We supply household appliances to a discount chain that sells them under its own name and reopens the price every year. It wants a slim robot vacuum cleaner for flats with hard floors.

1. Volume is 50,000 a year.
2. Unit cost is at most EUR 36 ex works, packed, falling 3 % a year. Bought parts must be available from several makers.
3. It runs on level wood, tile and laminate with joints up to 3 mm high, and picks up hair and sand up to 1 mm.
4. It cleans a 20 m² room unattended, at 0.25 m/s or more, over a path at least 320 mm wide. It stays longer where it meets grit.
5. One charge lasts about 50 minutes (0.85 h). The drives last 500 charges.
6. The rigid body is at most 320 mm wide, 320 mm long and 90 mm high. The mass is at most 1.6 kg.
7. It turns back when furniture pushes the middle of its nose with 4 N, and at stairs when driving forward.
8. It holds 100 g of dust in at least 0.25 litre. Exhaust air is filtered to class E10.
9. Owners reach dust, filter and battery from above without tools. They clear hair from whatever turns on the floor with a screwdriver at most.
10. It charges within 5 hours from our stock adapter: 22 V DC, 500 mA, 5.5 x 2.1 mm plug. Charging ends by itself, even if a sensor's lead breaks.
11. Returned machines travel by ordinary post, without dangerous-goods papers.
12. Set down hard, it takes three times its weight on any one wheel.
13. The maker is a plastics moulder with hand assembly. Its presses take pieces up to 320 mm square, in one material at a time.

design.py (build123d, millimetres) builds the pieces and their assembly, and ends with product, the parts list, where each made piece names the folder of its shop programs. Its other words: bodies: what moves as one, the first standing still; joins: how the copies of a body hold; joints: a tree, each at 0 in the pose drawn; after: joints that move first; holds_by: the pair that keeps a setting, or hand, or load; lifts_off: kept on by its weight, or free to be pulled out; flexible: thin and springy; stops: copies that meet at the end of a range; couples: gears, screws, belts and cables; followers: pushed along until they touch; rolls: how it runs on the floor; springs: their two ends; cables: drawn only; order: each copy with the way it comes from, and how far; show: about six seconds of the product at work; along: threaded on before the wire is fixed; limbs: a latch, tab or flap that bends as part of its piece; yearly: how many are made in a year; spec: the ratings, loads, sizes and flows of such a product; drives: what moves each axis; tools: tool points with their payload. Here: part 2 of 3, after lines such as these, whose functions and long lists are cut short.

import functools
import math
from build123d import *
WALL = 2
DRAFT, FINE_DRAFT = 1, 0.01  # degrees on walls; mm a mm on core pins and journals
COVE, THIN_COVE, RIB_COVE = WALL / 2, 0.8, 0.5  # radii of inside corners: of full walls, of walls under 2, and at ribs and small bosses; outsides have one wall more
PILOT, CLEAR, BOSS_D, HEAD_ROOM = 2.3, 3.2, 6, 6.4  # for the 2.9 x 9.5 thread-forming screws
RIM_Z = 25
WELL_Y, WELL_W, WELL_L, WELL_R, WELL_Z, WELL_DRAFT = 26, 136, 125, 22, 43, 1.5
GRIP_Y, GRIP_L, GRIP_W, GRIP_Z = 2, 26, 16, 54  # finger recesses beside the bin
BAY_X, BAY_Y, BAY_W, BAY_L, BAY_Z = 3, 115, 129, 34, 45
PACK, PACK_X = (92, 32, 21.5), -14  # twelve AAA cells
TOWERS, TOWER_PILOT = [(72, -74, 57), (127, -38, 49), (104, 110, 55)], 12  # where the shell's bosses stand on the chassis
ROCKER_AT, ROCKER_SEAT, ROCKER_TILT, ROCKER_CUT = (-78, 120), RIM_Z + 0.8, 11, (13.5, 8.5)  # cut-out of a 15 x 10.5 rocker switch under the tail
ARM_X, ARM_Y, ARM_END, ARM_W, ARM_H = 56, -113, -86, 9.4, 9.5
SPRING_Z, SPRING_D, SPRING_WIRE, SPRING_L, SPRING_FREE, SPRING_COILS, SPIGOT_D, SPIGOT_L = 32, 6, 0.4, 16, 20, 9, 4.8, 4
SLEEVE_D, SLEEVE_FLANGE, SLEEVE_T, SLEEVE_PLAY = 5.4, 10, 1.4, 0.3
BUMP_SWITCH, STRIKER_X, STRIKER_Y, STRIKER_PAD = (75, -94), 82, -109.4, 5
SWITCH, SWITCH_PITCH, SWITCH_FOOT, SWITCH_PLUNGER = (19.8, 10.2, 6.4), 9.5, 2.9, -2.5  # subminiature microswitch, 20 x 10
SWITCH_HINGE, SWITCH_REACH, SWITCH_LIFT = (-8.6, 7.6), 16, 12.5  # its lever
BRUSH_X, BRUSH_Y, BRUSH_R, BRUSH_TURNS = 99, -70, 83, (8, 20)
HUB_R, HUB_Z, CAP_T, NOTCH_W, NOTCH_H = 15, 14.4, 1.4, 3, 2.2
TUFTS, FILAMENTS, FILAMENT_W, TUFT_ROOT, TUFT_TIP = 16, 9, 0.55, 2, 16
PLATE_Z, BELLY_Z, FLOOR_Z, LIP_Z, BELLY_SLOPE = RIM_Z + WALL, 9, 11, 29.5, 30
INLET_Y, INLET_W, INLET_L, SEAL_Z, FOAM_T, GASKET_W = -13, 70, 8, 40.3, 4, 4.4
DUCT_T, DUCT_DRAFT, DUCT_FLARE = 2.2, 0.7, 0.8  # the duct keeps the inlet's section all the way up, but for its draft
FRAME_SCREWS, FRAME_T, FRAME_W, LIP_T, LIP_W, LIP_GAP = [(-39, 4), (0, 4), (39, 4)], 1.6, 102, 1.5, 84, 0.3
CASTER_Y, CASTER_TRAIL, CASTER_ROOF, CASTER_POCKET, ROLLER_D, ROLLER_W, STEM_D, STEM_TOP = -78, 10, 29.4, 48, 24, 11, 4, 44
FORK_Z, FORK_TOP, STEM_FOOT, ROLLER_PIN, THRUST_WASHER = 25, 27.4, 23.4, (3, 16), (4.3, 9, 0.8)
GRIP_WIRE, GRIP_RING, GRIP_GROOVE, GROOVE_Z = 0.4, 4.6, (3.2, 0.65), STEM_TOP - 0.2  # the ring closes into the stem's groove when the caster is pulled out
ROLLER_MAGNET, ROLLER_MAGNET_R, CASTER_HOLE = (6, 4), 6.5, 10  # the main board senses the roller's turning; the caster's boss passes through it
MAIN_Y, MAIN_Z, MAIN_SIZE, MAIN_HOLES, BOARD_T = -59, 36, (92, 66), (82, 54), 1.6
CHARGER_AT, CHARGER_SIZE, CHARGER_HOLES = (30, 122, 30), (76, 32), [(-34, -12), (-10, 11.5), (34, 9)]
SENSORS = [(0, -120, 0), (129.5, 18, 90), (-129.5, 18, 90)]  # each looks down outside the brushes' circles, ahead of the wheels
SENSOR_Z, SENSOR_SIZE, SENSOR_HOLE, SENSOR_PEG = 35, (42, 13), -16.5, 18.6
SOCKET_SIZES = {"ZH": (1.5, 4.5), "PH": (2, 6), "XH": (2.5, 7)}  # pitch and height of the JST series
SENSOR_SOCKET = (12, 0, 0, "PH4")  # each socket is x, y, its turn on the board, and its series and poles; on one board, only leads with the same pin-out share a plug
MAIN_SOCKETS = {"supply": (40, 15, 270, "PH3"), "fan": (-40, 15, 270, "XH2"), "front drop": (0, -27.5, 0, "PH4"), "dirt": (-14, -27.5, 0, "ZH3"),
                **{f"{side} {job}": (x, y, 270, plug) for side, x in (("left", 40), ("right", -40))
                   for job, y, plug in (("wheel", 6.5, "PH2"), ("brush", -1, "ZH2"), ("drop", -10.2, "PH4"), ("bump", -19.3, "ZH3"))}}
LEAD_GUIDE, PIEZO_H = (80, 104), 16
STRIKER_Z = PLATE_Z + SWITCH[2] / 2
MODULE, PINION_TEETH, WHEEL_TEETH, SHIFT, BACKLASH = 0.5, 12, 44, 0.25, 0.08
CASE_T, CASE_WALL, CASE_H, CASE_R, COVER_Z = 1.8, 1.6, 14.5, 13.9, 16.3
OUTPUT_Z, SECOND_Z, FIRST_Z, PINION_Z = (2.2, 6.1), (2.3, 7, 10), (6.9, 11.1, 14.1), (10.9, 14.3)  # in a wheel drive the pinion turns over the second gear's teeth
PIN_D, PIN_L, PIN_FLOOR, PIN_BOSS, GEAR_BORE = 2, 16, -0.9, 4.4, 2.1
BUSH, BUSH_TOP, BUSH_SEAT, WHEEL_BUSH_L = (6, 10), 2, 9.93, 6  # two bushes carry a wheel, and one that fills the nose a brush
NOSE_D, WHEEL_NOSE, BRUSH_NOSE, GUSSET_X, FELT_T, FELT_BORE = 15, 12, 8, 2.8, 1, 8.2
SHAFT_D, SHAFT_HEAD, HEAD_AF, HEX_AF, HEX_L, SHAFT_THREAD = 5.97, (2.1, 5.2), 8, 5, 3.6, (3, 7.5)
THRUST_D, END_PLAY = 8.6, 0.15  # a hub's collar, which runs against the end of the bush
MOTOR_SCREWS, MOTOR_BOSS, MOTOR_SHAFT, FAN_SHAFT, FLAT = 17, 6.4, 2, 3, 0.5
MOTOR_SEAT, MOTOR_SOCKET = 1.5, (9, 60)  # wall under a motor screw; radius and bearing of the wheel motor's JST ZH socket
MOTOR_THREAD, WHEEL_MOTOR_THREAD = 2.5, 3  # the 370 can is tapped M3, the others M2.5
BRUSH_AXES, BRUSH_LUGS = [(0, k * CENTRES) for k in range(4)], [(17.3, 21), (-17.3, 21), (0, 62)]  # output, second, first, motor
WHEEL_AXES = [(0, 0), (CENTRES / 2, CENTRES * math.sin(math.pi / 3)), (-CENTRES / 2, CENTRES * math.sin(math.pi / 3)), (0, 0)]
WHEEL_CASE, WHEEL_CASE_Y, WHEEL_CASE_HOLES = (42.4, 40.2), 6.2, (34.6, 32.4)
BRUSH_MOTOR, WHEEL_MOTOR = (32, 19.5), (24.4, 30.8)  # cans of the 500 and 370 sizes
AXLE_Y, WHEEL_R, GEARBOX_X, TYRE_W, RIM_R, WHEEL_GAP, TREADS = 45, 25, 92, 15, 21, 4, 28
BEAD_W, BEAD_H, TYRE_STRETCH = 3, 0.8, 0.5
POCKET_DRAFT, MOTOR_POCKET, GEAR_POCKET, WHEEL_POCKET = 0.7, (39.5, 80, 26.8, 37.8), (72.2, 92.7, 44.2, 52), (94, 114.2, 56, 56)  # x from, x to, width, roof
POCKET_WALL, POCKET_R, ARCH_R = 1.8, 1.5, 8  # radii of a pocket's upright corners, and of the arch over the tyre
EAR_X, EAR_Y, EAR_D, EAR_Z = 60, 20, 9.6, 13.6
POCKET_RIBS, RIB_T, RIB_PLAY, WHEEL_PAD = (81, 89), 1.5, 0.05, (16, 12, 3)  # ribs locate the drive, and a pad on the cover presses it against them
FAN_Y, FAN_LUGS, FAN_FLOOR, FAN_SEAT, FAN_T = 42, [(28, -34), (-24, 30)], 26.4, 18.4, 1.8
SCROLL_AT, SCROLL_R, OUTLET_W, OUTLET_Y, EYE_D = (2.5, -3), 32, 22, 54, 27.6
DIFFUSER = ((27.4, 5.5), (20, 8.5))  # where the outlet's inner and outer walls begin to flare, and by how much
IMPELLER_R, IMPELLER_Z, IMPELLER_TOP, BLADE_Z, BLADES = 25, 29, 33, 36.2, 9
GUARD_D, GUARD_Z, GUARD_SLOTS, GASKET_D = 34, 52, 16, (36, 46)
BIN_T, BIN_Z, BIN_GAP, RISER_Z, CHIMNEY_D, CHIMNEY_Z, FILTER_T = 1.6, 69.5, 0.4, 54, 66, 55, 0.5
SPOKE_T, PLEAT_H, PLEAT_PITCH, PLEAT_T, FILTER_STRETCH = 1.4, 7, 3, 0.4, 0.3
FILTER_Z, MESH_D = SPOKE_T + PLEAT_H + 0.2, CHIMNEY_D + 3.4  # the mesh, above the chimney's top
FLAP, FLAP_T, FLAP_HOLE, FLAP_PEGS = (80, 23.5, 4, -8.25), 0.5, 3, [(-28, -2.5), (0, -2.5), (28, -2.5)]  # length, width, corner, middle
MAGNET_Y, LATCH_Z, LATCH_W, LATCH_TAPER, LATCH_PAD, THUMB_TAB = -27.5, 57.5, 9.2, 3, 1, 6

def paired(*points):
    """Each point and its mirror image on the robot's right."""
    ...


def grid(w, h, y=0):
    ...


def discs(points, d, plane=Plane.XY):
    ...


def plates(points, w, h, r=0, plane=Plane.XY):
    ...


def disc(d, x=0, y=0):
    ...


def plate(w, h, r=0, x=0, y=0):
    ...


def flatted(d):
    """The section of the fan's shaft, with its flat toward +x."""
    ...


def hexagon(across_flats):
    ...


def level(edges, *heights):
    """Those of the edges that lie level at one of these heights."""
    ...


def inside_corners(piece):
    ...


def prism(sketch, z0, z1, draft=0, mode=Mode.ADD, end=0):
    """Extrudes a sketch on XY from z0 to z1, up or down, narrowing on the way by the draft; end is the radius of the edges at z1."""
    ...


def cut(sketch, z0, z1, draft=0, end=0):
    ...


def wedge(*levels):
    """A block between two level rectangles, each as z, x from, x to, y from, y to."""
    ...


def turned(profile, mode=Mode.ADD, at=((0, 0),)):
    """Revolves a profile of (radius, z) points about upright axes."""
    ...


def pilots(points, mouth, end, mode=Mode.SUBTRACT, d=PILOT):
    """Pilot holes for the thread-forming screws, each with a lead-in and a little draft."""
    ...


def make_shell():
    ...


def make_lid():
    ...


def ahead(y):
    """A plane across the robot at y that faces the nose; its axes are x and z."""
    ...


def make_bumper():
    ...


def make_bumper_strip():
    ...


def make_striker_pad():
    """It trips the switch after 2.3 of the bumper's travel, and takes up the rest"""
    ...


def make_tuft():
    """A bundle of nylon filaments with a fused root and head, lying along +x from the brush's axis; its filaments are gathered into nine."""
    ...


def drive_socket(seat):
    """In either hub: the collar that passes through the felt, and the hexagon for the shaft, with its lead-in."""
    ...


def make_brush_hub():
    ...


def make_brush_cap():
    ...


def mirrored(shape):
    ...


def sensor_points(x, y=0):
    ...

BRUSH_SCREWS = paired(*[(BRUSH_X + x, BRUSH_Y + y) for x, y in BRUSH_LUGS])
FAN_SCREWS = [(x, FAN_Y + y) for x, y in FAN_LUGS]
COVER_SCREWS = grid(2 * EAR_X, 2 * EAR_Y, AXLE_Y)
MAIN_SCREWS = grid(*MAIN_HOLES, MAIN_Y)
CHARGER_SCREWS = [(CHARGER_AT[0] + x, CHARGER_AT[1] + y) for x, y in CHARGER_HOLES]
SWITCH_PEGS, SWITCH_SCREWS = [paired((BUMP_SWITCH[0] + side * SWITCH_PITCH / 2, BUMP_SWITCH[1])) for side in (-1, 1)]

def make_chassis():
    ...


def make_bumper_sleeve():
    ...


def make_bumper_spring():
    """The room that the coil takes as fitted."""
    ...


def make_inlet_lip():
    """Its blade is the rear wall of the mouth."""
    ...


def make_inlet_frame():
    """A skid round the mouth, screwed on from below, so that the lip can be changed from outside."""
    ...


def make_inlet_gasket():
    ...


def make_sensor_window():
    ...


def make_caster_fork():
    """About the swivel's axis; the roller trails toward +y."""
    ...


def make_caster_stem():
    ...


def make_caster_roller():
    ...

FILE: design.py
def teeth(count, shift):
    """An involute spur gear's outline, 20 degrees, with a tooth on +x."""
    angle, pitch = math.radians(20), MODULE * count / 2
    base, tip, root = pitch * math.cos(angle), pitch + MODULE * (1 + shift), pitch - MODULE * (1.25 - shift)
    involute = lambda a: math.tan(a) - a
    half = lambda r: (MODULE * (math.pi / 2 + 2 * shift * math.tan(angle)) - BACKLASH / 2) / (2 * pitch) + involute(angle) - involute(math.acos(min(base / r, 1)))
    point = lambda k, side, r: Vector(r, 0).rotate(Axis.Z, 360 * k / count + side * math.degrees(half(r)))
    foot, edges = base if base - root > 0.2 else root, []
    for k in range(count):
        for side in (-1, 1):
            edges.append(Edge.make_three_point_arc(*[point(k, side, r) for r in (foot, (base + tip) / 2, tip)]))
            if foot > root:
                edges.append(Edge.make_line(point(k, side, root), point(k, side, foot)))
        edges += [Edge.make_line(point(k, -1, tip), point(k, 1, tip)), Edge.make_line(point(k, 1, root), point(k + 1, -1, root))]
    return Face(Wire(edges))


def compound_gear(foot, step, top):
    with BuildPart() as gear:
        prism(teeth(PINION_TEETH, SHIFT), foot, step)
        prism(teeth(WHEEL_TEETH, -SHIFT), step, top)
        turned([(2.6, top), (2.7, step + 1.6), (8.7, step + 1.6), (8.8, top)], Mode.SUBTRACT)
        cut(disc(GEAR_BORE), foot, top)
    return gear.part


def make_first_gear():
    return compound_gear(*FIRST_Z)


def make_second_gear():
    return compound_gear(*SECOND_Z)


def make_pinion():
    with BuildPart() as pinion:
        prism(teeth(PINION_TEETH, SHIFT), *PINION_Z)
        cut(disc(MOTOR_SHAFT - 0.02), *PINION_Z)  # the shaft's knurl bites into it
        turned([(0, PINION_Z[1] - 0.4), (MOTOR_SHAFT / 2 - 0.1, PINION_Z[1] - 0.4), (MOTOR_SHAFT / 2 + 0.3, PINION_Z[1]), (0, PINION_Z[1])], Mode.SUBTRACT)
    return pinion.part


def make_output_gear():
    """The last wheel, pressed onto the hexagon head of its shaft."""
    foot, top = OUTPUT_Z
    with BuildPart() as gear:
        prism(teeth(WHEEL_TEETH, -SHIFT), foot, top)
        turned([(6.2, top), (6.3, foot + 2), (8.6, foot + 2), (8.7, top)], Mode.SUBTRACT)
        cut(hexagon(HEAD_AF - 0.04), foot, SHAFT_HEAD[1])
        turned([(0, foot), (4.8, foot), (3.9, foot + 0.6), (2, foot + 0.6), (2, top), (0, top)], Mode.SUBTRACT)  # lead-in and vent
    return gear.part


def shaft_ends(nose):
    """Where a shaft's journal gives way to its hexagon, and where that ends."""
    return -nose - END_PLAY - 0.2, -nose - FELT_T - HEX_L


def shaft_profile(nose, d):
    (foot, top), (_, end) = SHAFT_HEAD, shaft_ends(nose)
    return [(0, end), (2.4, end), (d / 2, end + 0.6), (d / 2, foot), (3.9, foot), (4.65, foot + 0.4), (4.65, top - 0.4), (3.9, top), (0, top)]


def output_shaft(nose):
    """A steel shaft with a ground journal; its head runs on the bush, and its tapped hexagon drives a wheel or a brush."""
    (neck, end), (thread, depth) = shaft_ends(nose), SHAFT_THREAD
    with BuildPart() as shaft:
        turned(shaft_profile(nose, SHAFT_D))
        cut(disc(12) - hexagon(HEAD_AF), *SHAFT_HEAD)
        cut(disc(12) - hexagon(HEX_AF), neck, end)
        turned([(0, end), (thread / 2, end), (thread / 2, end + depth), (1.25, end + depth), (1.25, end + depth + 1.5), (0, end + depth + 2.25)], Mode.SUBTRACT)
    return shaft.part


def make_wheel_shaft():
    return output_shaft(WHEEL_NOSE)


def make_brush_shaft():
    return output_shaft(BRUSH_NOSE)


def case_inside(axes, nose):
    """In either gear case: the nose that holds the bushes, and the seats of the two gear pins."""
    seat = BUSH_SEAT / 2
    turned([(0, 0), (NOSE_D / 2, 0), (NOSE_D / 2 - 0.15, 0.4 - nose), (NOSE_D / 2 - 0.55, -nose), (0, -nose)])
    prism(discs(axes[1:3], PIN_BOSS), 0, -WALL, 3)
    prism(disc(PIN_BOSS, *axes[1]), CASE_T, SECOND_Z[0] - 0.1)
    prism(disc(PIN_BOSS, *axes[2]), CASE_T, FIRST_Z[0] - 0.1, DRAFT)
    turned([(0, -nose), (seat, -nose), (seat, CASE_T - 0.4), (seat + 0.4, CASE_T), (0, CASE_T)], Mode.SUBTRACT)  # reamed
    cut(discs(axes[1:3], PIN_D - 0.02), PIN_FLOOR, CASE_H)


def motor_screws(axes):
    """The motor's two screws lie across the line from it to the first gear."""
    across = (Vector(axes[3]) - Vector(axes[2])).normalized().rotate(Axis.Z, 90) * MOTOR_SCREWS / 2
    return [tuple(Vector(axes[3]) + across * side)[:2] for side in (1, -1)]


def cover_inside(axes, thread):
    """In either cover: the motor's seat, and the upper seats of the gear pins."""
    prism(disc(PIN_BOSS, *axes[1]), CASE_H, SECOND_Z[2] + 0.2, DRAFT)
    prism(disc(PIN_BOSS, *axes[2]), CASE_H, FIRST_Z[2] + 0.2)
    cut(discs(axes[1:3], PIN_D + 0.04), 0, PIN_FLOOR + PIN_L + 0.2)
    cut(disc(MOTOR_BOSS + 0.1, *axes[3]) + discs(motor_screws(axes), thread + 0.2), CASE_H, COVER_Z)
    cut(discs(motor_screws(axes), thread + 3), CASE_H, COVER_Z - MOTOR_SEAT)


def brush_case_plan(radius, lugs=False):
    with BuildSketch() as plan:
        with Locations((0, BRUSH_AXES[3][1] / 2)):
            SlotCenterToCenter(BRUSH_AXES[3][1], 2 * radius, rotation=90)
        if lugs:
            with Locations((0, BRUSH_LUGS[0][1])):
                SlotCenterToCenter(2 * BRUSH_LUGS[0][0], 7.4)
            with Locations((0, BRUSH_LUGS[2][1] - 5)):
                SlotCenterToCenter(10, 7.4, rotation=90)
    return plan.sketch


def make_brush_gear_case():
    with BuildPart() as case:
        prism(brush_case_plan(CASE_R), CASE_H - CASE_T, 0, 0.7, end=THIN_COVE + CASE_WALL)
        prism(brush_case_plan(CASE_R, lugs=True), CASE_H - CASE_T, CASE_H)
        cut(brush_case_plan(CASE_R - CASE_WALL), CASE_H, CASE_T, 0.7, THIN_COVE)
        case_inside(BRUSH_AXES, BRUSH_NOSE)
        prism(disc(6.2, *BRUSH_AXES[3]) - disc(3, *BRUSH_AXES[3]), CASE_T, PINION_Z[0] - 0.3, 0.7)  # keeps the pinion on its shaft
        roots = inside_corners(case)
        fillet(level(roots, 0).sort_by(SortBy.LENGTH)[-1], THIN_COVE)  # the nose's root
        fillet(level(inside_corners(case), CASE_T).filter_by(lambda edge: edge.center().Y > BRUSH_AXES[1][1] + PIN_BOSS), RIB_COVE)
        cut(discs(BRUSH_LUGS, CLEAR), 0, CASE_H)
    return case.part


def make_brush_gear_cover():
    with BuildPart() as cover:
        prism(brush_case_plan(CASE_R, lugs=True), CASE_H, COVER_Z)
        prism((brush_case_plan(CASE_R - 1.7) - brush_case_plan(CASE_R - 2.9)) & plate(40, 26, y=-1.5), CASE_H, CASE_H - 1.2)  # centring lip
        cover_inside(BRUSH_AXES, MOTOR_THREAD)
        cut(discs(BRUSH_LUGS, CLEAR), CASE_H, COVER_Z)
    return cover.part


WHEEL_CASE_SCREWS = grid(*WHEEL_CASE_HOLES, WHEEL_CASE_Y)


def wheel_case_room(inset):
    return plate(WHEEL_CASE[0] - 2 * inset, WHEEL_CASE[1] - 2 * inset, 3, y=WHEEL_CASE_Y)


def make_wheel_gear_case():
    with BuildPart() as case:
        prism(plate(*WHEEL_CASE, 3.9, y=WHEEL_CASE_Y), CASE_H, 0, 0.7, end=CASE_WALL)
        with BuildSketch(mode=Mode.PRIVATE) as room:  # between the four screw bosses
            add(wheel_case_room(CASE_WALL) - discs(WHEEL_CASE_SCREWS, BOSS_D - 0.3))
            fillet(room.vertices(), THIN_COVE + 0.3)
        cut(room.sketch, CASE_H, CASE_T, 0.7, THIN_COVE)
        low, high = [WHEEL_CASE_Y + side * (WHEEL_CASE[1] / 2 - CASE_WALL - 0.8) for side in (-1, 1)]
        with BuildPart():  # gussets carry the wheel's moment from the nose to the case's walls
            prism(plates(paired((GUSSET_X, WHEEL_CASE_Y)), 1.7, high - low), 0, -9, 0.7)
            with BuildSketch(Plane.YZ):
                Polygon((low, 0), (low, -3), (-NOSE_D / 2, -8), (NOSE_D / 2, -8), (RIM_R - 3, 0.7 - WHEEL_GAP), (high, -2), (high, 0), align=None)
            extrude(amount=NOSE_D, both=True, mode=Mode.INTERSECT)
        case_inside(WHEEL_AXES, WHEEL_NOSE)
        fillet(inside_corners(case).filter_by(lambda edge: -7 < edge.center().Z < -2), RIB_COVE + 0.1)  # gussets to nose
        fillet(level(inside_corners(case), 0), RIB_COVE)
        pilots(WHEEL_CASE_SCREWS, CASE_H, CASE_T)
    return case.part


def make_wheel_gear_cover():
    with BuildPart() as cover:
        prism(plate(*WHEEL_CASE, 3.9, y=WHEEL_CASE_Y), CASE_H, COVER_Z)
        lips = plate(18, 4, y=WHEEL_CASE_Y - WHEEL_CASE[1] / 2 + 2) + plate(50, 7, y=-1.5)
        prism((wheel_case_room(1.7) - wheel_case_room(2.9)) & lips, CASE_H, CASE_H - 1.2)  # centring lips
        cover_inside(WHEEL_AXES, WHEEL_MOTOR_THREAD)
        cut(discs(WHEEL_CASE_SCREWS, CLEAR), CASE_H, COVER_Z)
    return cover.part


def make_felt_washer():
    with BuildPart() as washer:
        prism(disc(NOSE_D - 0.5) - disc(FELT_BORE), 0, FELT_T)
    return washer.part


WHEEL_FACE, WHEEL_SEAT = -WHEEL_GAP - TYRE_W, -WHEEL_NOSE - FELT_T - HEX_L - 1.8
BEAD_Z = WHEEL_FACE + TYRE_W / 2


def bead(radius, width):
    """The section of the ring on the rim that keeps the tyre from walking off."""
    return [(radius, BEAD_Z - width / 2 - BEAD_H), (radius + BEAD_H, BEAD_Z - width / 2), (radius + BEAD_H, BEAD_Z + width / 2), (radius, BEAD_Z + width / 2 + BEAD_H)]


def make_wheel_hub():
    rim, shoulder, web = RIM_R, -WHEEL_NOSE - FELT_T, WHEEL_FACE + 1.8
    with BuildPart() as hub:
        turned([(CLEAR / 2, WHEEL_SEAT), (HEAD_ROOM / 2, WHEEL_SEAT), (HEAD_ROOM / 2 + 0.15, WHEEL_FACE), (rim - 0.7, WHEEL_FACE), (rim - 0.1, WHEEL_FACE + 0.6), *bead(rim, BEAD_W),
                (rim - 0.1, -WHEEL_GAP), (rim - 1.6, -WHEEL_GAP), (rim - 1.8, web), (5.7, web), (5.6, shoulder), (CLEAR / 2, shoulder)])
        fillet(level(inside_corners(hub), web), THIN_COVE)
        with BuildSketch() as ribs:
            with PolarLocations((rim + 3.6) / 2, 6):
                Rectangle(rim - 5.4, 1.2)
        prism(ribs.sketch, web, shoulder - 0.6, 0.7)
        fillet(inside_corners(hub).filter_by(lambda edge: web - 0.1 < edge.center().Z < shoulder - 1 and edge.center().X ** 2 + edge.center().Y ** 2 < (rim - 1) ** 2), RIB_COVE)
        drive_socket(shoulder)  # the screw clamps its floor to the hexagon's end
    return hub.part


def make_tyre():
    with BuildPart() as tyre:
        with BuildSketch(Plane.XY.offset(WHEEL_FACE)):
            Circle(WHEEL_R)
            Circle(RIM_R - TYRE_STRETCH, mode=Mode.SUBTRACT)
            with PolarLocations(WHEEL_R, TREADS, 180 / TREADS):
                Rectangle(2.4, 2, mode=Mode.SUBTRACT)
        extrude(amount=TYRE_W)
        turned(bead(RIM_R - TYRE_STRETCH, BEAD_W + 0.4), Mode.SUBTRACT)
    return tyre.part


def make_wheel_cover():
    """About the wheels' axis, on the left."""
    ears = [(EAR_X, y) for y in (-EAR_Y, EAR_Y)]
    with BuildPart() as cover:
        for x0, x1, width, _ in (MOTOR_POCKET, GEAR_POCKET):
            prism(plate(x1 - x0 - 0.5, width - 0.5, POCKET_R - 0.25, (x0 + x1) / 2), BELLY_Z, FLOOR_Z)
        prism(plate(7, 2 * EAR_Y, x=EAR_X), BELLY_Z, FLOOR_Z)
        prism(discs(ears, EAR_D - 0.5), BELLY_Z, EAR_Z, DRAFT)
        prism(plate(1.4, 16, x=GEARBOX_X - COVER_Z - 0.8), FLOOR_Z, FLOOR_Z + 1.4)  # rib behind the gearbox
        cut(discs(ears, HEAD_ROOM), BELLY_Z, EAR_Z - 1.8)
        cut(discs(ears, CLEAR), BELLY_Z, EAR_Z)
    return cover.part


def make_wheel_pad():
    with BuildPart() as pad:
        prism(plate(*WHEEL_PAD[:2], 1), 0, WHEEL_PAD[2])
    return pad.part


def scroll_plan(wall, past=0):
    """The scroll with its flaring outlet, grown by a wall, and carried on past the mouth."""
    (x, y), end, knee = SCROLL_AT, OUTLET_Y + past, DIFFUSER[1][0]
    flare = lambda k, v: DIFFUSER[k][1] * (v - DIFFUSER[k][0]) / (OUTLET_Y - DIFFUSER[k][0])
    inner, outer = x + SCROLL_R - OUTLET_W - wall, x + SCROLL_R + wall
    with BuildSketch() as plan:
        with Locations(SCROLL_AT):
            Circle(SCROLL_R + wall)
        Polygon((outer, y), (outer, knee), (outer + flare(1, end), end), (inner - flare(0, end), end), (inner - flare(0, y), y), align=None)
    return plan.sketch


FAN_MOTOR_SCREWS = paired((MOTOR_SCREWS / 2, 0))
FAN_LEAD, FAN_PLUG, SEAT_PROUD = (0, -8.5), (8, 6.2), 0.3  # a window that passes the lead's JST XH plug; the motor's base covers it


def make_fan_housing():
    floor, top, lean = FAN_FLOOR + FAN_T, SEAL_Z - FAN_T, 0.12
    with BuildPart() as housing:
        with BuildSketch() as base:
            add(scroll_plan(FAN_T))
            for x, y in FAN_LUGS:
                SlotCenterPoint((x * 0.85, y * 0.85), (x, y), 8)
        prism(base.sketch, FAN_FLOOR, floor)
        loft([Pos(0, 0, floor) * scroll_plan(FAN_T), Pos(0, 0, top) * scroll_plan(FAN_T - lean, -lean)], ruled=True)
        with BuildPart(mode=Mode.SUBTRACT) as scroll:
            loft([Pos(0, 0, floor) * scroll_plan(0, 3), Pos(0, 0, top) * scroll_plan(lean, 3)], ruled=True)
            fillet(level(scroll.edges(), floor).sort_by(Axis.Y)[:-1], THIN_COVE)
        prism(disc(31.6), FAN_FLOOR, FAN_SEAT - FAN_T, DRAFT, end=THIN_COVE + FAN_T)  # cup for the motor
        fillet(level(inside_corners(housing), FAN_FLOOR), THIN_COVE)
        cut(disc(28), floor, FAN_SEAT - SEAT_PROUD, DRAFT, THIN_COVE)
        prism(disc(25.6), FAN_SEAT - SEAT_PROUD, FAN_SEAT)  # the motor's seat stands proud, clear of the corner's radius
        cut(discs(FAN_MOTOR_SCREWS, MOTOR_THREAD + 0.2) + plate(*FAN_PLUG, 0.6, *FAN_LEAD), FAN_SEAT - FAN_T, FAN_SEAT)
        cut(discs(FAN_MOTOR_SCREWS, MOTOR_THREAD + 3), FAN_SEAT - FAN_T, FAN_SEAT - MOTOR_SEAT)
        cut(discs(FAN_LUGS, CLEAR), FAN_FLOOR, floor)
    return housing.part


def guard_room():
    with BuildPart() as room:
        prism(disc(GUARD_D - 3.2), SEAL_Z, GUARD_Z - 1.6, 8)
    return room.part


def make_fan_cover():
    with BuildPart() as cover:
        prism(scroll_plan(FAN_T), SEAL_Z - FAN_T, SEAL_Z)
        prism(disc(2 * SCROLL_R + 0.1, *SCROLL_AT) - disc(2 * SCROLL_R - 2.3, *SCROLL_AT), SEAL_Z - FAN_T, SEAL_Z - FAN_T - 1)  # centring lip
        prism(disc(GUARD_D), SEAL_Z, GUARD_Z, 8)  # intake guard
        add(guard_room(), mode=Mode.SUBTRACT)
        cut(disc(GUARD_D - 3.2), SEAL_Z - FAN_T, SEAL_Z)
        with BuildSketch() as slots:
            with PolarLocations(GUARD_D / 2 - 1.5, GUARD_SLOTS):
                Rectangle(6, 3.2)
        cut(slots.sketch, GUARD_Z, SEAL_Z + 2, DRAFT)
    return cover.part


STUDS = [tuple(Vector(18, 0).rotate(Axis.Z, 120 * k - 28))[:2] for k in range(3)]


def make_impeller():
    back = IMPELLER_Z + 1.3
    with BuildPart() as impeller:
        turned([(0, IMPELLER_Z + 1), (1.9, IMPELLER_Z), (IMPELLER_R, IMPELLER_Z), (IMPELLER_R, back), (3.6, back), (3, IMPELLER_TOP), (0, IMPELLER_TOP)])
        cut(flatted(FAN_SHAFT - 0.03), IMPELLER_Z, IMPELLER_TOP)
        with BuildSketch() as blade:  # curved backward
            SlotArc(Edge.make_three_point_arc(*[Vector(r, 0).rotate(Axis.Z, a) for r, a in ((12, 0), (18, -28), (IMPELLER_R - 0.8, -47))]), 1.3)
        prism(Sketch() + [Rot(0, 0, 360 * k / BLADES) * blade.sketch for k in range(BLADES)], back, BLADE_Z, DRAFT)
        prism(discs(STUDS, 2.6), back, BLADE_Z, DRAFT)
        prism(discs(STUDS, 1.5), BLADE_Z, BLADE_Z + 1.1)  # locate the shroud for welding
    return impeller.part


def make_impeller_shroud():
    """Its neck runs 0.4 from the cover's bore, so that little air leaks back."""
    eye = EYE_D / 2
    with BuildPart() as shroud:
        turned([(eye + 0.8, BLADE_Z), (IMPELLER_R, BLADE_Z), (IMPELLER_R, BLADE_Z + 1.2), (eye + 1.3, BLADE_Z + 1.2), (eye + 1.2, SEAL_Z - 0.4), (eye, SEAL_Z - 0.4), (eye + 0.1, BLADE_Z + 0.8)])
        cut(discs(STUDS, 1.7), BLADE_Z, BLADE_Z + 1.2)
    return shroud.part


def make_fan_gasket():
    with BuildPart() as gasket:
        prism(disc(GASKET_D[1]) - disc(GASKET_D[0]), 0, FOAM_T)
    return gasket.part


BIN_W, BIN_L, BIN_R = WELL_W - 2 * BIN_GAP, WELL_L - 2 * BIN_GAP, WELL_R - BIN_GAP


def bin_plan(inset):
    return plate(BIN_W - 2 * inset, BIN_L - 2 * inset, BIN_R - inset, y=WELL_Y)


def make_bin():
    floor, r = WELL_Z + BIN_T, CHIMNEY_D / 2
    with BuildPart() as dust_bin:
        prism(bin_plan(0), BIN_Z, WELL_Z, WELL_DRAFT, end=THIN_COVE + BIN_T)
        prism(plate(BIN_W + 2 * LATCH_PAD, 12, y=GRIP_Y), BIN_Z, LATCH_Z, DRAFT)  # pads for the latches
        cut(bin_plan(BIN_T), BIN_Z, floor, WELL_DRAFT, THIN_COVE)
        turned([(r - 1.6, floor), (r + 0.1, floor), (r, CHIMNEY_Z - 0.6), (r - 0.35, CHIMNEY_Z), (r - 1.45, CHIMNEY_Z)], at=[(0, FAN_Y)])  # chimney round the fan's guard
        fillet(level(inside_corners(dust_bin), floor), THIN_COVE)
        prism(disc(GASKET_D[1] + 4, y=FAN_Y) + plate(INLET_W + 12, INLET_L + 12, 8, y=INLET_Y), floor, floor + 0.9)  # stiff seats over the gaskets
        cut(disc(GASKET_D[0], y=FAN_Y), WELL_Z, floor + 0.9)
        prism(plate(INLET_W + 3.2, INLET_L + 3.2, 4.6, y=INLET_Y), floor, RISER_Z, DRAFT)  # inlet riser
        fillet(level(inside_corners(dust_bin), floor + 0.9), THIN_COVE)
        cut(plate(INLET_W, INLET_L, 3, y=INLET_Y), WELL_Z, RISER_Z, DRAFT)
        turned([(0, floor), (2, floor), (1.9, RISER_Z), (1.6, RISER_Z), (1.6, RISER_Z + 2.2), (1, RISER_Z + 3), (0, RISER_Z + 3)], at=FLAP_PEGS)
        prism(disc(9, y=MAGNET_Y), floor, WELL_Z + 4.6, DRAFT)
        cut(disc(6.15, y=MAGNET_Y), WELL_Z, WELL_Z + 3.1)
    return dust_bin.part


def latch_windows():
    """Openings over the bin's latches, through which the mould forms their barbs."""
    x = BIN_W / 2
    return mirrored(wedge((LATCH_Z - 0.1, x - 0.3, x + LATCH_PAD - 0.05, GRIP_Y - 4.05, GRIP_Y + 4.05), (BIN_Z + BIN_T, x - 1.1, x + LATCH_PAD + 0.7, GRIP_Y - 4.85, GRIP_Y + 4.85)))


def make_bin_lid():
    x, top = BIN_W / 2, BIN_Z + BIN_T
    with BuildPart() as lid:
        prism(bin_plan(0) + plate(BIN_W + 6.4, 15, 1, y=GRIP_Y), BIN_Z, top)
        prism(bin_plan(BIN_T + 0.15) - bin_plan(BIN_T + 1.55), BIN_Z, BIN_Z - 2.5)  # centring lip; suction draws the lid onto the rim
        prism(discs([(u, FAN_Y + v) for u, v in paired((30, -17), (17, 30))], 3), BIN_Z, CHIMNEY_Z + FILTER_Z + FILTER_T + 0.1, DRAFT)  # hold the filter down
        prism(discs(FLAP_PEGS, 6.6) - discs(FLAP_PEGS, 3.4), BIN_Z, RISER_Z + FLAP_T + 0.1, 0.7)  # keep the flap on its pegs
        with BuildPart():  # two latches, each with a lead-in and a tab that a fingertip lifts
            tab = x + 3.35 + THUMB_TAB
            with BuildSketch(Plane.XZ):
                Polygon((x, BIN_Z), (x + 3.2, BIN_Z), (x + 3.35, LATCH_Z - 0.8), (tab, LATCH_Z - 0.8), (tab - 0.3, LATCH_Z - 2.4), (x + 1.45, LATCH_Z - 2.4), (x + 0.13, LATCH_Z - 0.75), align=None)
            extrude(amount=12, both=True)
            prism(plate(30, LATCH_W, x=x, y=GRIP_Y), BIN_Z, LATCH_Z - 3, LATCH_TAPER, Mode.INTERSECT)
            mirror(about=Plane.YZ)
        add(latch_windows(), mode=Mode.SUBTRACT)
    return lid.part


def make_flap():
    with BuildPart() as flap:
        prism(plate(*FLAP[:3], y=FLAP[3]) - discs(FLAP_PEGS, FLAP_HOLE), 0, FLAP_T)
    return flap.part


def make_filter_frame():
    """It holds the pleats and the mesh. Its soft skirt is stretched over the chimney, where it seals and holds with some 6 N; two ears lift it off."""
    r, bore = CHIMNEY_D / 2 + 0.1, CHIMNEY_D / 2 - FILTER_STRETCH
    with BuildPart() as frame:
        turned([(r + 0.3, -5), (r + 1.7, -5), (r + 1.8, 0), (r + 1.6, FILTER_Z), (r + 0.15, FILTER_Z), (r, SPOKE_T), (r - 3, SPOKE_T), (r - 3, 0), (bore, 0), (bore + 0.05, -4)])
        with BuildSketch():
            for turn in (0, 60, 120):
                Rectangle(2 * r - 4, 1.8, rotation=turn)
            with Locations(*paired((r + 5, 0))):
                RectangleRounded(8, 14, 1)
        extrude(amount=SPOKE_T)
    return frame.part


def make_filter():
    """The mesh that keeps hair and fluff off the pleats."""
    with BuildPart() as medium:
        prism(disc(MESH_D), 0, FILTER_T)
    return medium.part


def bare_board(size, holes, *bores):
    with BuildPart() as board:
        prism(plate(*size, 2) - discs(holes, CLEAR), 0, BOARD_T)
        for x, y, d in bores:
            cut(disc(d, x, y), 0, BOARD_T)
    return board.part


def make_main_board():
    return bare_board(MAIN_SIZE, grid(*MAIN_HOLES), (0, CASTER_Y - MAIN_Y, CASTER_HOLE))


def make_charging_board():
    return bare_board(CHARGER_SIZE, CHARGER_HOLES)


def make_drop_sensor_board():
    return bare_board(SENSOR_SIZE, [(SENSOR_HOLE, 0)], (SENSOR_PEG, 0, 2.1))


# Bought parts


def pan_screw(d, length, head_d, head_h, point):
    with BuildPart() as screw:
        turned([(0, -length), (d / 2 - point / 2, -length), (d / 2, point - length), (d / 2, 0), (head_d / 2, 0), (head_d / 2, head_h * 0.55), (head_d / 3, head_h), (0, head_h)])
        cut(plate(head_d / 2, 0.7) + plate(0.7, head_d / 2), head_h, head_h * 0.45)
    return screw.part


def make_screw():
    return pan_screw(2.9, 9.5, 5.5, 2.4, 2.3)


def make_switch_screw():
    return pan_screw(2.2, 13, 4.2, 1.8, 1.8)

def make_motor_screw():
    return pan_screw(2.5, 4, 5, 2.1, 0.4)


def make_wheel_motor_screw():
    return pan_screw(3, 4, 5.6, 2.4, 0.4)


def make_hub_screw():
    return pan_screw(3, 8, 5.6, 2.4, 0.4)


def make_fine_filter():
    """A round pack of pleats, 160 cm2 of fleece."""
    folds, step = round(CHIMNEY_D / PLEAT_PITCH) + 1, PLEAT_PITCH / 2
    rise = PLEAT_T * math.hypot(PLEAT_H, step) / step
    zigzag = [(k * step, (k % 2) * PLEAT_H) for k in range(-folds, folds + 1)]
    with BuildPart() as pleats:
        with BuildSketch(Plane.XZ):
            Polygon(*[(x, z - rise / 2) for x, z in zigzag], *[(x, z + rise / 2) for x, z in zigzag[::-1]], align=None)
        extrude(amount=CHIMNEY_D, both=True)
        prism(disc(CHIMNEY_D), 0, PLEAT_H, mode=Mode.INTERSECT)
        prism(disc(CHIMNEY_D + 0.1) - disc(CHIMNEY_D - 1.4), 0, PLEAT_H)  # sealed edge band
    return pleats.part


def dowel(d, length):
    with BuildPart() as pin:
        prism(disc(d), 0, length)
        chamfer(pin.edges().filter_by(GeomType.CIRCLE), d / 10)
    return pin.part


def knurl(d):
    """The ridges of a straight knurl on a shaft of that diameter."""
    with BuildSketch() as ridges:
        with PolarLocations(d / 2 - 0.12, 4 * d):
            RegularPolygon(0.2, 4)
    return ridges.sketch


def make_gear_pin():
    return dowel(PIN_D, PIN_L)


def make_roller_pin():
    d, length = ROLLER_PIN
    with BuildPart() as pin:
        add(dowel(d, length))
        prism(knurl(d), length - 2, length - 0.4)
    return pin.part


def disc_magnet(d, length):
    with BuildPart() as magnet:
        prism(disc(d), 0, length)
        chamfer(magnet.edges().filter_by(GeomType.CIRCLE), 0.2)
    return magnet.part


def make_magnet():
    return disc_magnet(6, 3)


def make_roller_magnet():
    return disc_magnet(*ROLLER_MAGNET)


def make_thrust_washer():
    bore, outside, thick = THRUST_WASHER
    with BuildPart() as washer:
        prism(disc(outside) - disc(bore), 0, thick)
    return washer.part


def e_clip(groove, outside):
    with BuildPart() as clip:
        prism(disc(outside) - disc(groove) - plate(outside / 2, groove * 0.85, x=outside / 4), 0, 0.6)
    return clip.part


def make_stem_clip():
    """An open ring of spring wire."""
    with BuildPart() as ring_clip:
        with BuildSketch(Plane.XZ):
            with Locations(((GRIP_RING - GRIP_WIRE) / 2, GRIP_WIRE / 2)):
                Circle(GRIP_WIRE / 2)
        revolve(axis=Axis.Z, revolution_arc=300)
    return ring_clip.part


def make_impeller_clip():
    return e_clip(2.3, 6)


def sintered_bush(length):
    with BuildPart() as bush:
        prism(disc(BUSH[1]) - disc(BUSH[0]), 0, length)
        chamfer(bush.edges().filter_by(GeomType.CIRCLE), 0.3)
    return bush.part


def make_bush():
    return sintered_bush(WHEEL_BUSH_L)


def make_brush_bush():
    return sintered_bush(BUSH_TOP + BRUSH_NOSE)


def can_motor(d, length, thread, socket=False):
    """Its face lies on z = 0 and the can above; two tapped holes lie along x."""
    with BuildPart() as motor:
        turned([(MOTOR_SHAFT / 2 + 0.02, -1.2), (MOTOR_BOSS / 2, -1.2), (MOTOR_BOSS / 2, 0), (d / 2 - 0.8, 0), (d / 2, 0.8), (d / 2, length), (d / 2 - 0.6, length), (d / 2 - 0.6, length - 0.4),
                (3.2, length - 0.4), (3.2, length + 0.8), (0, length + 0.8), (0, length - 1), (MOTOR_SHAFT / 2 + 0.02, length - 1)])
        cut(disc(d - 9), 3.2, length - 3)  # room for the armature
        cut(discs(paired((MOTOR_SCREWS / 2, 0)), thread), 0, 3)
        if socket:
            prism(Rot(0, 0, MOTOR_SOCKET[1]) * plate(5.6, 6, x=MOTOR_SOCKET[0] - 2.8), length - 0.4, length + 3.3)
        else:
            prism(plates([(0, -d / 3), (0, d / 3)], 2, 0.4), length - 0.4, length + 2.2)  # solder tags
    return motor.part


def armature(d, length):
    with BuildPart() as rotor:
        turned([(0, -6), (MOTOR_SHAFT / 2 - 0.2, -6), (MOTOR_SHAFT / 2, -5.8), (MOTOR_SHAFT / 2, 3.4), (d / 2 - 5, 3.4), (d / 2 - 5, length - 7), (2.4, length - 7), (2.4, length - 3.2),
                (MOTOR_SHAFT / 2, length - 3.2), (MOTOR_SHAFT / 2, length - 1.1), (0, length - 1.1)])
        prism(knurl(MOTOR_SHAFT), -5.3, -2.5)
    return rotor.part


def make_brush_motor():
    return can_motor(*BRUSH_MOTOR, MOTOR_THREAD)


def make_brush_motor_rotor():
    return armature(*BRUSH_MOTOR)


def make_wheel_motor():
    return can_motor(*WHEEL_MOTOR, WHEEL_MOTOR_THREAD, socket=True)


def make_wheel_motor_rotor():
    return armature(*WHEEL_MOTOR)


def make_fan_motor():
    """Base with the driver and the two ball races, and the wound stator."""
    with BuildPart() as stator:
        turned([(1.52, 0), (13.5, 0), (13.5, 3.2), (4, 3.2), (4, 4), (9.5, 4), (9.5, 8.4), (4, 8.4), (4, 8.9), (1.52, 8.9)])
        cut(discs(FAN_MOTOR_SCREWS, MOTOR_THREAD), 0, 3)
    return stator.part


def make_fan_motor_rotor():
    seat, groove = IMPELLER_Z - FAN_SEAT, IMPELLER_TOP - FAN_SEAT
    top = groove + 1.9
    with BuildPart() as rotor:
        turned([(0, 0.4), (1.5, 0.4), (1.5, 9), (9.9, 9), (9.9, 3.7), (11.8, 3.7), (11.8, 10), (3, 10), (3, seat), (1.5, seat),
                (1.5, groove), (1.15, groove), (1.15, groove + 0.65), (1.5, groove + 0.65), (1.5, top - 0.3), (1.2, top), (0, top)])  # groove for a DIN 6799 2.3 clip
        cut(disc(FAN_SHAFT + 1) - flatted(FAN_SHAFT), seat, top)
    return rotor.part


def make_battery():
    with BuildPart() as pack:
        with BuildSketch(Plane.YZ):
            with Locations((0, PACK[2] / 2)):
                RectangleRounded(PACK[1], PACK[2], 5.2)
        extrude(amount=PACK[0] / 2, both=True)
        fillet(pack.faces().filter_by(Axis.X).edges(), 1.5)
    return pack.part


def make_dirt_sensor():
    with BuildPart() as piezo:
        turned([(0, 0), (7.5, 0), (7.5, 0.2), (5, 0.2), (5, 0.45), (0, 0.45)])
    return piezo.part


def make_bumper_switch():
    """It lies on a broad side, with its origin between the mounting holes and its lever toward +y."""
    length, height, thick = SWITCH
    with BuildPart() as case:
        prism(plate(length, height, 0.4, y=height / 2 - SWITCH_FOOT) - discs(paired((SWITCH_PITCH / 2, 0)), 2.35), 0, thick)
        cut(plate(2.9, 2.8, x=SWITCH_PLUNGER, y=height - SWITCH_FOOT - 1.4), thick / 2 - 1.05, thick / 2 + 1.05)
        cut(disc(1.3, *SWITCH_HINGE), thick / 2 - 1.9, thick / 2 + 1.9)
        prism(plates([(x, -SWITCH_FOOT - 3.2) for x in (-8, 0.8, 8)], 0.5, 6.4), thick / 2 - 1.6, thick / 2 + 1.6)  # terminals
    return case.part


def make_bumper_switch_lever():
    middle, (x, y) = SWITCH[2] / 2, SWITCH_HINGE
    with BuildPart() as lever:
        prism(Pos(x, y) * Rot(0, 0, SWITCH_LIFT) * (disc(1.2) + plate(SWITCH_REACH, 0.3, x=SWITCH_REACH / 2)), middle - 1.8, middle + 1.8)
        under = y + (SWITCH_PLUNGER - x) * math.tan(math.radians(SWITCH_LIFT)) - 0.1
        extrude(discs([(SWITCH_PLUNGER, middle)], 2, ahead(under)), under - 6.3)  # plunger
    return lever.part


def make_power_switch():
    """Its rim seats on z = 0, and the rocker faces +z."""
    with BuildPart() as housing:
        prism(plate(15, 10.5, 1), 0, 1.5)
        prism(plate(13.2, 8.2), 0, -10.5)
        with BuildSketch(Plane.XZ):  # snap wedges
            Polygon((6.55, -0.8), (6.55, -6.8), (7.3, -2.4), align=None)
            mirror(about=Plane.YZ)
        extrude(amount=1.9, both=True)
        cut(plate(11.2, 6.8), -4, 1.5)
        extrude(discs([(0, 0.75)], 1.3, Plane.XZ), 3.85, both=True, mode=Mode.SUBTRACT)
        prism(plates([(0, 0), (5, 0)], 0.8, 2.8), -10.5, -16.5)  # tabs
    return housing.part


def make_power_switch_rocker():
    with BuildPart() as rocker:
        with BuildSketch(Plane.XZ):
            with Locations(Location((0, 0.75), ROCKER_TILT)):
                Circle(5.45)
                Polygon((0, 1.05), (-5.45, 2.1), (-5.45, -2), (5.45, -2), (5.45, 2.1), align=None, mode=Mode.INTERSECT)
        extrude(amount=3.25, both=True)
        extrude(discs([(0, 0.75)], 1.2, Plane.XZ), 3.8, both=True)
    return rocker.part


# Where the pieces stand


def at(point, z=0, turn=0):
    return Location((point[0], point[1], z), (0, 0, turn))


def bearing(a, b):
    return math.degrees(math.atan2(b[1] - a[1], b[0] - a[0]))


def gear_places(frame, axes, turn):
    """Output, second gear, first gear and motor pinion, each turned so that its teeth mesh with the wheel before it."""
    places = [frame * at(axes[0], 0, turn)]
    for a, b in zip(axes, axes[1:]):
        turn = bearing(b, a) - (180 - WHEEL_TEETH * (bearing(a, b) - turn)) / PINION_TEETH
        places.append(frame * at(b, 0, turn))
    return places


UP, DOWN, AFT, FORE, LEFT, RIGHT = [0, 0, 1], [0, 0, -1], [0, 1, 0], [0, -1, 0], [1, 0, 0], [-1, 0, 0]
OVER, SIDES = Rot(180, 0, 0), (1, -1)
WHEEL_UNITS = [Plane((side * GEARBOX_X, AXLE_Y, WHEEL_R), (0, -side, 0), (-side, 0, 0)).location for side in SIDES]
BRUSH_UNITS = [at(p, PLATE_Z) for p in paired((BRUSH_X, BRUSH_Y))]
UNITS = [(frame, WHEEL_AXES, 0) for frame in WHEEL_UNITS] + [(frame, BRUSH_AXES, turn) for frame, turn in zip(BRUSH_UNITS, BRUSH_TURNS)]
GEARS = [gear_places(*unit) for unit in UNITS]
MOTORS = [frame * at(axes[3], COVER_Z, bearing(*motor_screws(axes))) for frame, axes, _ in UNITS]
ROTORS = [places[3] * Pos(0, 0, COVER_Z) for places in GEARS]
BRUSHES = [at(p, 0, turn) for p, turn in zip(paired((BRUSH_X, BRUSH_Y)), BRUSH_TURNS)]
FAN, CASTER, ARMS = at((0, FAN_Y)), at((0, CASTER_Y)), paired((ARM_X, ARM_Y))
ROLLER = Location((0, CASTER_Y + CASTER_TRAIL, ROLLER_D / 2), (0, 90, 0))
SWITCHES = [at(BUMP_SWITCH, PLATE_Z + SWITCH[2]) * OVER, at((-BUMP_SWITCH[0], BUMP_SWITCH[1]), PLATE_Z, 180)]  # the levers' tips point outward
ROCKER = Plane((*ROCKER_AT, ROCKER_SEAT), LEFT, DOWN).location
PIEZO = Location((0, INLET_Y - (INLET_L + DUCT_FLARE) / 2 - DUCT_T, FLOOR_Z - 1), (90 - DUCT_DRAFT, 0, 0)) * Pos(0, PIEZO_H)
MAIN_BOARD, CHARGING_BOARD = at((0, MAIN_Y), MAIN_Z), Location(CHARGER_AT)
SENSOR_BOARDS = [at((x, y), SENSOR_Z, turn) for x, y, turn in SENSORS]
SCREWS = {
    "frame": [at(p, EAR_Z - 1.8) * OVER for p in FRAME_SCREWS],
    "sensor": [at(p, SENSOR_Z + BOARD_T) for p in sensor_points(SENSOR_HOLE)],
    "charger": [at(p, CHARGER_AT[2] + BOARD_T) for p in CHARGER_SCREWS],
    "main": [at(p, MAIN_Z + BOARD_T) for p in MAIN_SCREWS],
    "fan": [at(p, FAN_FLOOR + FAN_T) for p in FAN_SCREWS],
    "brush drive": [at(p, PLATE_Z + COVER_Z) for p in BRUSH_SCREWS],
    "wheel case": [frame * at(p, COVER_Z) for frame in WHEEL_UNITS for p in WHEEL_CASE_SCREWS],
    "wheel cover": [at(p, EAR_Z - 1.8) * OVER for p in COVER_SCREWS],
    "tower": [at(p, p[2] - WALL) * OVER for p in paired(*TOWERS)],
    "bumper": [at(p, RIM_Z - SLEEVE_PLAY - SLEEVE_T) * OVER for p in ARMS],
}
HUB_SCREWS = [*[frame * Pos(0, 0, WHEEL_SEAT) * OVER for frame in WHEEL_UNITS], *[place * Pos(0, 0, HUB_Z - CAP_T) * OVER for place in BRUSHES]]
MOTOR_SEATS = [place * at(p, -MOTOR_SEAT) * OVER for place in [*MOTORS, FAN * Pos(0, 0, FAN_SEAT)] for p in paired((MOTOR_SCREWS / 2, 0))]

if __name__ == "__main__":
    tuft, brush_hub, brush_cap, screw, motor_screw = make_tuft(), make_brush_hub(), make_brush_cap(), make_screw(), make_motor_screw()
    sleeve, spring, switch, lever = make_bumper_sleeve(), make_bumper_spring(), make_bumper_switch(), make_bumper_switch_lever()
    window, sensor_board, switch_screw = make_sensor_window(), make_drop_sensor_board(), make_switch_screw()
    output_gear, second_gear, first_gear, pinion = make_output_gear(), make_second_gear(), make_first_gear(), make_pinion()
    gear_pin, bush, felt_washer = make_gear_pin(), make_bush(), make_felt_washer()
    wheel_case, wheel_case_cover, wheel_motor, wheel_rotor = make_wheel_gear_case(), make_wheel_gear_cover(), make_wheel_motor(), make_wheel_motor_rotor()
    brush_case, brush_case_cover, brush_motor, brush_rotor = make_brush_gear_case(), make_brush_gear_cover(), make_brush_motor(), make_brush_motor_rotor()
    wheel_hub, tyre, wheel_cover = make_wheel_hub(), make_tyre(), make_wheel_cover()
    wheel_shaft, brush_shaft, brush_bush, wheel_pad, striker_pad = make_wheel_shaft(), make_brush_shaft(), make_brush_bush(), make_wheel_pad(), make_striker_pad()
    hub_screw, wheel_motor_screw = make_hub_screw(), make_wheel_motor_screw()
    assembly = Compound(children=[
        Location() * make_chassis(),  # Chassis-1
        Location() * make_shell(),  # Shell-1
        Location() * make_lid(),  # Lid-1
        Location() * make_bumper(),  # Bumper-1
        Location() * make_bumper_strip(),  # Bumper strip-1
        *[at(p, RIM_Z - SLEEVE_PLAY) * sleeve for p in ARMS],  # Bumper sleeve
        *[Location((x, ARM_END, SPRING_Z), (-90, 0, 0)) * spring for x, _ in ARMS],  # Bumper spring
        *[Location(p, (-90, 0, 0)) * striker_pad for p in paired((STRIKER_X, STRIKER_Y, STRIKER_Z))],  # Striker pad
        *[place * switch for place in SWITCHES],  # Bumper switch
        *[place * lever for place in SWITCHES],  # Bumper switch lever
        *[at(p, PLATE_Z + SWITCH[2]) * switch_screw for p in SWITCH_SCREWS],  # Switch screw
        *[place * brush_hub for place in BRUSHES],  # Brush hub
        *[place * brush_cap for place in BRUSHES],  # Brush cap
        *[place * Rot(0, 0, 360 * k / TUFTS) * tuft for place in BRUSHES for k in range(TUFTS)],  # Tuft
        *[frame * wheel_case for frame in WHEEL_UNITS],  # Wheel gear case
        *[frame * wheel_case_cover for frame in WHEEL_UNITS],  # Wheel gear cover
        *[place * wheel_motor for place in MOTORS[:2]],  # Wheel motor
        *[place * wheel_rotor for place in ROTORS[:2]],  # Wheel motor rotor
        *[frame * wheel_hub for frame in WHEEL_UNITS],  # Wheel hub
        *[frame * tyre for frame in WHEEL_UNITS],  # Tyre
        *[at((0, AXLE_Y), 0, turn) * wheel_cover for turn in (0, 180)],  # Wheel cover
        *[at(p, FLOOR_Z) * wheel_pad for p in paired((EAR_X, AXLE_Y))],  # Wheel pad
        *[frame * brush_case for frame in BRUSH_UNITS],  # Brush gear case
        *[frame * brush_case_cover for frame in BRUSH_UNITS],  # Brush gear cover
        *[place * brush_motor for place in MOTORS[2:]],  # Brush motor
        *[place * brush_rotor for place in ROTORS[2:]],  # Brush motor rotor
        *[places[0] * output_gear for places in GEARS],  # Output gear
        *[places[0] * wheel_shaft for places in GEARS[:2]],  # Wheel shaft
        *[places[0] * brush_shaft for places in GEARS[2:]],  # Brush shaft
        *[places[1] * second_gear for places in GEARS],  # Second gear
        *[places[2] * first_gear for places in GEARS],  # First gear
        *[places[3] * pinion for places in GEARS],  # Pinion
        *[frame * at(p, PIN_FLOOR) * gear_pin for frame, axes, _ in UNITS for p in axes[1:3]],  # Gear pin
        *[frame * Pos(0, 0, z) * bush for frame in WHEEL_UNITS for z in (-WHEEL_NOSE, BUSH_TOP - WHEEL_BUSH_L)],  # Bush
        *[frame * Pos(0, 0, -BRUSH_NOSE) * brush_bush for frame in BRUSH_UNITS],  # Brush bush
        *[frame * Pos(0, 0, -nose - FELT_T) * felt_washer for frames, nose in ((WHEEL_UNITS, WHEEL_NOSE), (BRUSH_UNITS, BRUSH_NOSE)) for frame in frames],  # Felt washer
        CASTER * make_caster_fork(),  # Caster fork-1
        CASTER * make_caster_stem(),  # Caster stem-1
        CASTER * Pos(0, 0, GROOVE_Z) * make_stem_clip(),  # Stem clip-1
        CASTER * Pos(0, 0, CASTER_ROOF - THRUST_WASHER[2]) * make_thrust_washer(),  # Thrust washer-1
        ROLLER * make_caster_roller(),  # Caster roller-1
        ROLLER * Pos(-ROLLER_MAGNET_R, 0, -ROLLER_MAGNET[1] / 2) * make_roller_magnet(),  # Roller magnet-1
        ROLLER * Pos(0, 0, -ROLLER_PIN[1] / 2) * make_roller_pin(),  # Roller pin-1
        Location() * make_inlet_lip(),  # Inlet lip-1
        Location() * make_inlet_frame(),  # Inlet frame-1
        at((0, INLET_Y), WELL_Z - FOAM_T) * make_inlet_gasket(),  # Inlet gasket-1
        FAN * make_fan_housing(),  # Fan housing-1
        FAN * make_fan_cover(),  # Fan cover-1
        FAN * Pos(0, 0, FAN_SEAT) * make_fan_motor(),  # Fan motor-1
        FAN * Pos(0, 0, FAN_SEAT) * make_fan_motor_rotor(),  # Fan motor rotor-1
        FAN * make_impeller(),  # Impeller-1
        FAN * make_impeller_shroud(),  # Impeller shroud-1
        FAN * Pos(0, 0, IMPELLER_TOP + 0.02) * make_impeller_clip(),  # Impeller clip-1
        FAN * Pos(0, 0, SEAL_Z) * make_fan_gasket(),  # Fan gasket-1
        Location() * make_bin(),  # Bin-1
        Location() * make_bin_lid(),  # Bin lid-1
        Pos(0, 0, RISER_Z) * make_flap(),  # Flap-1
        FAN * Pos(0, 0, CHIMNEY_Z) * make_filter_frame(),  # Filter frame-1
        FAN * Pos(0, 0, CHIMNEY_Z + SPOKE_T) * make_fine_filter(),  # Fine filter-1
        FAN * Pos(0, 0, CHIMNEY_Z + FILTER_Z) * make_filter(),  # Filter-1
        Pos(0, MAGNET_Y, WELL_Z + 0.1) * make_magnet(),  # Bin magnet-1
        MAIN_BOARD * make_main_board(),  # Main board-1
        CHARGING_BOARD * make_charging_board(),  # Charging board-1
        *[place * sensor_board for place in SENSOR_BOARDS],  # Drop sensor board
        *[at((x, y), 0, turn) * window for x, y, turn in SENSORS],  # Sensor window
        PIEZO * make_dirt_sensor(),  # Dirt sensor-1
        Pos(PACK_X, BAY_Y, BAY_Z) * make_battery(),  # Battery-1
        ROCKER * make_power_switch(),  # Power switch-1
        ROCKER * make_power_switch_rocker(),  # Power switch rocker-1
        *[place * screw for places in SCREWS.values() for place in places],  # Screw
        *[place * hub_screw for place in HUB_SCREWS],  # Hub screw
        *[place * wheel_motor_screw for place in MOTOR_SEATS[:4]],  # Wheel motor screw
        *[place * motor_screw for place in MOTOR_SEATS[4:]],  # Motor screw
    ])


def copies(name, first, last=None):
    return [f"{name}-{k}" for k in range(first, (last or first) + 1)]


def screws(job):
    before = sum(len(places) for places in list(SCREWS.values())[:list(SCREWS).index(job)])
    return copies("Screw", before + 1, before + len(SCREWS[job]))


def point(place, x=0, y=0, z=0):
    return [round(v, 2) for v in (place * Pos(x, y, z)).position]


def made(material, finish, *names, **words):
    return {name: {"folder": name.lower().replace(" ", "_"), "material": material, "finish": finish, **words} for name in names}


def tapped(d, start, end):
    return {"male": False, "d": d, "pitch": {2.5: 0.45, 3: 0.5}[d], "from": start, "to": end}


def shaft_thread(nose):
    (d, depth), (_, end) = SHAFT_THREAD, shaft_ends(nose)
    return [tapped(d, [0, 0, end], [0, 0, end + depth])]


def motor(name, bought, grams, rotor_grams, thread=MOTOR_THREAD):
    holes = [tapped(thread, [x, 0, 0], [x, 0, 3]) for x, _ in paired((MOTOR_SCREWS / 2, 0))]
    return {name: {"bought": bought, "material": "steel", "finish": "zinc steel", "grams": grams, "threads": holes},
            f"{name} rotor": {"bought": bought, "material": "steel", "finish": "steel", "grams": rotor_grams}}


def put(names, way, travel):
    return {"put": [names] if isinstance(names, str) else names, "from": way, "travel": travel}


def group(name, first, *steps):
    return {"group": name, "steps": [{"put": [first]}, *steps]}


DRIVEN = ["left wheel", "right wheel", "left brush", "right brush"]
DRIVE_AXES = [LEFT, LEFT, DOWN, UP]  # forward, and the brushes' leading edges sweep inward
STAGES = [("", "Output gear"), (" second gear", "Second gear"), (" first gear", "First gear"), (" motor", "Pinion")]
UNIT_NAMES = [(kind, n) for kind in ("Wheel", "Brush") for n in (1, 2)]
SHAFTS = [f"{kind} shaft-{n}" for kind, n in UNIT_NAMES]
BUSHES = [copies("Bush", 1, 2), copies("Bush", 3, 4), ["Brush bush-1"], ["Brush bush-2"]]
MOTOR_FIXINGS = [copies(f"{name} screw", k, k + 1) for name, k in (("Wheel motor", 1), ("Wheel motor", 3), ("Motor", 1), ("Motor", 3), ("Motor", 5))]
DETENTS, DETENT_BEND = ["left detent", "right detent"], 3.5


def gear_unit(k):
    """The steps that build the gear drive k aside."""
    (kind, n), name = UNIT_NAMES[k], DRIVEN[k]
    inward, outward = [(RIGHT, LEFT), (LEFT, RIGHT), (UP, DOWN), (UP, DOWN)][k]
    steps = [*[put(bush, inward, 30) for bush in BUSHES[k]], put(copies("Gear pin", 2 * k + 1, 2 * k + 2), inward, 20),
             group(f"{name} shaft", SHAFTS[k], put(f"Output gear-{k + 1}", inward, 8)), put(f"@{name} shaft", inward, 36),
             *[put(f"{gear}-{k + 1}", inward, 32) for _, gear in STAGES[1:3]],
             group(f"{name} motor", f"{kind} gear cover-{n}", put([f"{kind} motor-{n}", f"{kind} motor rotor-{n}"], inward, 12),
                   put(MOTOR_FIXINGS[k], outward, 10), put(f"Pinion-{k + 1}", outward, 10)),
             put(f"@{name} motor", inward, 12), put(f"Felt washer-{k + 1}", outward, 10)]
    if kind == "Wheel":
        steps += [put(screws("wheel case")[4 * k:4 * k + 4], inward, 45), group(name, f"Wheel hub-{n}", put(f"Tyre-{n}", outward, 20)),
                  put(f"@{name}", outward, 15), put(f"Hub screw-{k + 1}", outward, 18)]
    return group(f"{name} drive", f"{kind} gear case-{n}", *steps)


def tufts(n):
    return copies("Tuft", (n - 1) * TUFTS + 1, n * TUFTS)


def socket(board, where, wires, bend):
    """A lead's end in a socket: its pins at the top of the plug, the way that they face, and the step to the lead's next point. Two wires take the outer of three poles."""
    x, y, turn, plug = where
    (pitch, height), poles = SOCKET_SIZES[plug[:2]], int(plug[2])
    return [point(board * at((x, y), BOARD_T + height, turn), (k / (wires - 1) - 0.5) * (poles - 1) * pitch) for k in range(wires)], UP, bend


def lead(start, way, end, d=1.2, spread=(0.9, 0.3, 0.9)):
    """One wire a pole, side by side along the way from one end to the other."""
    wires = []
    for k, (a, b) in enumerate(zip(start[0], end[0])):
        aside = Vector(spread) * (k - (len(start[0]) - 1) / 2)
        points = [Vector(a), Vector(a) + Vector(start[2]), *[Vector(p) + aside for p in way], Vector(b) + Vector(end[2]), Vector(b)]
        heads = [Vector(start[1]), *[(q - p).normalized() + (r - q).normalized() for p, q, r in zip(points, points[1:], points[2:])], -Vector(end[1])]
        wires.append({"d": d, "finish": ("red", "black", "yellow", "white")[k] + " plastic",
                      "through": [["frame", [round(v, 2) for v in p], [round(v, 3) for v in h.normalized()]] for p, h in zip(points, heads)]})
    return wires


def to_main(name, start, way, bend, **words):
    return lead(start, way, socket(MAIN_BOARD, MAIN_SOCKETS[name], len(start[0]), bend), **words)


def side_leads(k):
    """Wheel motor, brush motor, drop sensor and bumper switch of the left or the right side."""
    side, name = SIDES[k], ("left", "right")[k]
    flip = lambda *points: [(side * x, y, z) for x, y, z in points]
    plug = [point(MOTORS[k] * Rot(0, 0, MOTOR_SOCKET[1]), MOTOR_SOCKET[0], side * y, WHEEL_MOTOR[1] + 1.6) for y in (0.75, -0.75)]
    tags = [point(MOTORS[k + 2], 0, side * way * BRUSH_MOTOR[0] / 3, BRUSH_MOTOR[1] + 1.4) for way in SIDES]
    bend = (side * 7, 0, 6.4)
    return [*to_main(f"{name} wheel", (plug, DOWN, (-side * 0.5, -4.5, -3.3)), flip((42.6, 35.4, 17), (43.4, 33, 25), (44.6, 27, 30), (51, -5, 32), (54, -36, 33), (56, -50, 42)), bend,
                     d=1, spread=(1.1, 0, 0.5)),
            *to_main(f"{name} brush", (tags, FORE, (side * 3, -9, 0.4)), flip((101, -56, 63), (86, -64, 57), (66, -61, 53)), bend, d=1),
            *to_main(f"{name} drop", socket(SENSOR_BOARDS[k + 1], SENSOR_SOCKET, 4, (-side * 2, -4, 6)),
                     flip((121, 10, 50), (110, 1, 49.5), (98, -2, 49.5), (80, -12, 48), (75, -36, 47), (65, -62, 48)), bend, d=1, spread=(0.8, 0.3, 0.8)),
            *to_main(f"{name} bump", ([point(SWITCHES[k], x, -SWITCH_FOOT - 6.2, SWITCH[2] / 2) for x in (-8, 0.8)], AFT, (-side * 1.5, 3.4, 4)), flip((65, -84, 42), (56, -80, 47)), bend, d=1)]


product = {
    "name": "Robot vacuum cleaner",
    "yearly": 50000,
    "pieces": {
        **made("ABS", "white plastic", "Shell"),
        **made("ABS", "black plastic", "Lid", "Bumper"),
        **made("ABS", "#3a3a3a plastic", "Chassis", "Wheel cover", "Inlet frame", "Wheel hub", "Fan housing", "Fan cover",
               "Wheel gear case", "Wheel gear cover", "Brush gear case", "Brush gear cover"),
        **made("ABS", "grey plastic", "Impeller", "Impeller shroud"),
        **made("ABS", "clear", "Bin", "Bin lid"),
        **made("PC", "clear", "Sensor window"),
        **made("PA6", "#484848 plastic", "Brush hub", "Brush cap", "Caster roller"),
        **made("PA6", "#e6dfc8 plastic", "Second gear", "Pinion"),
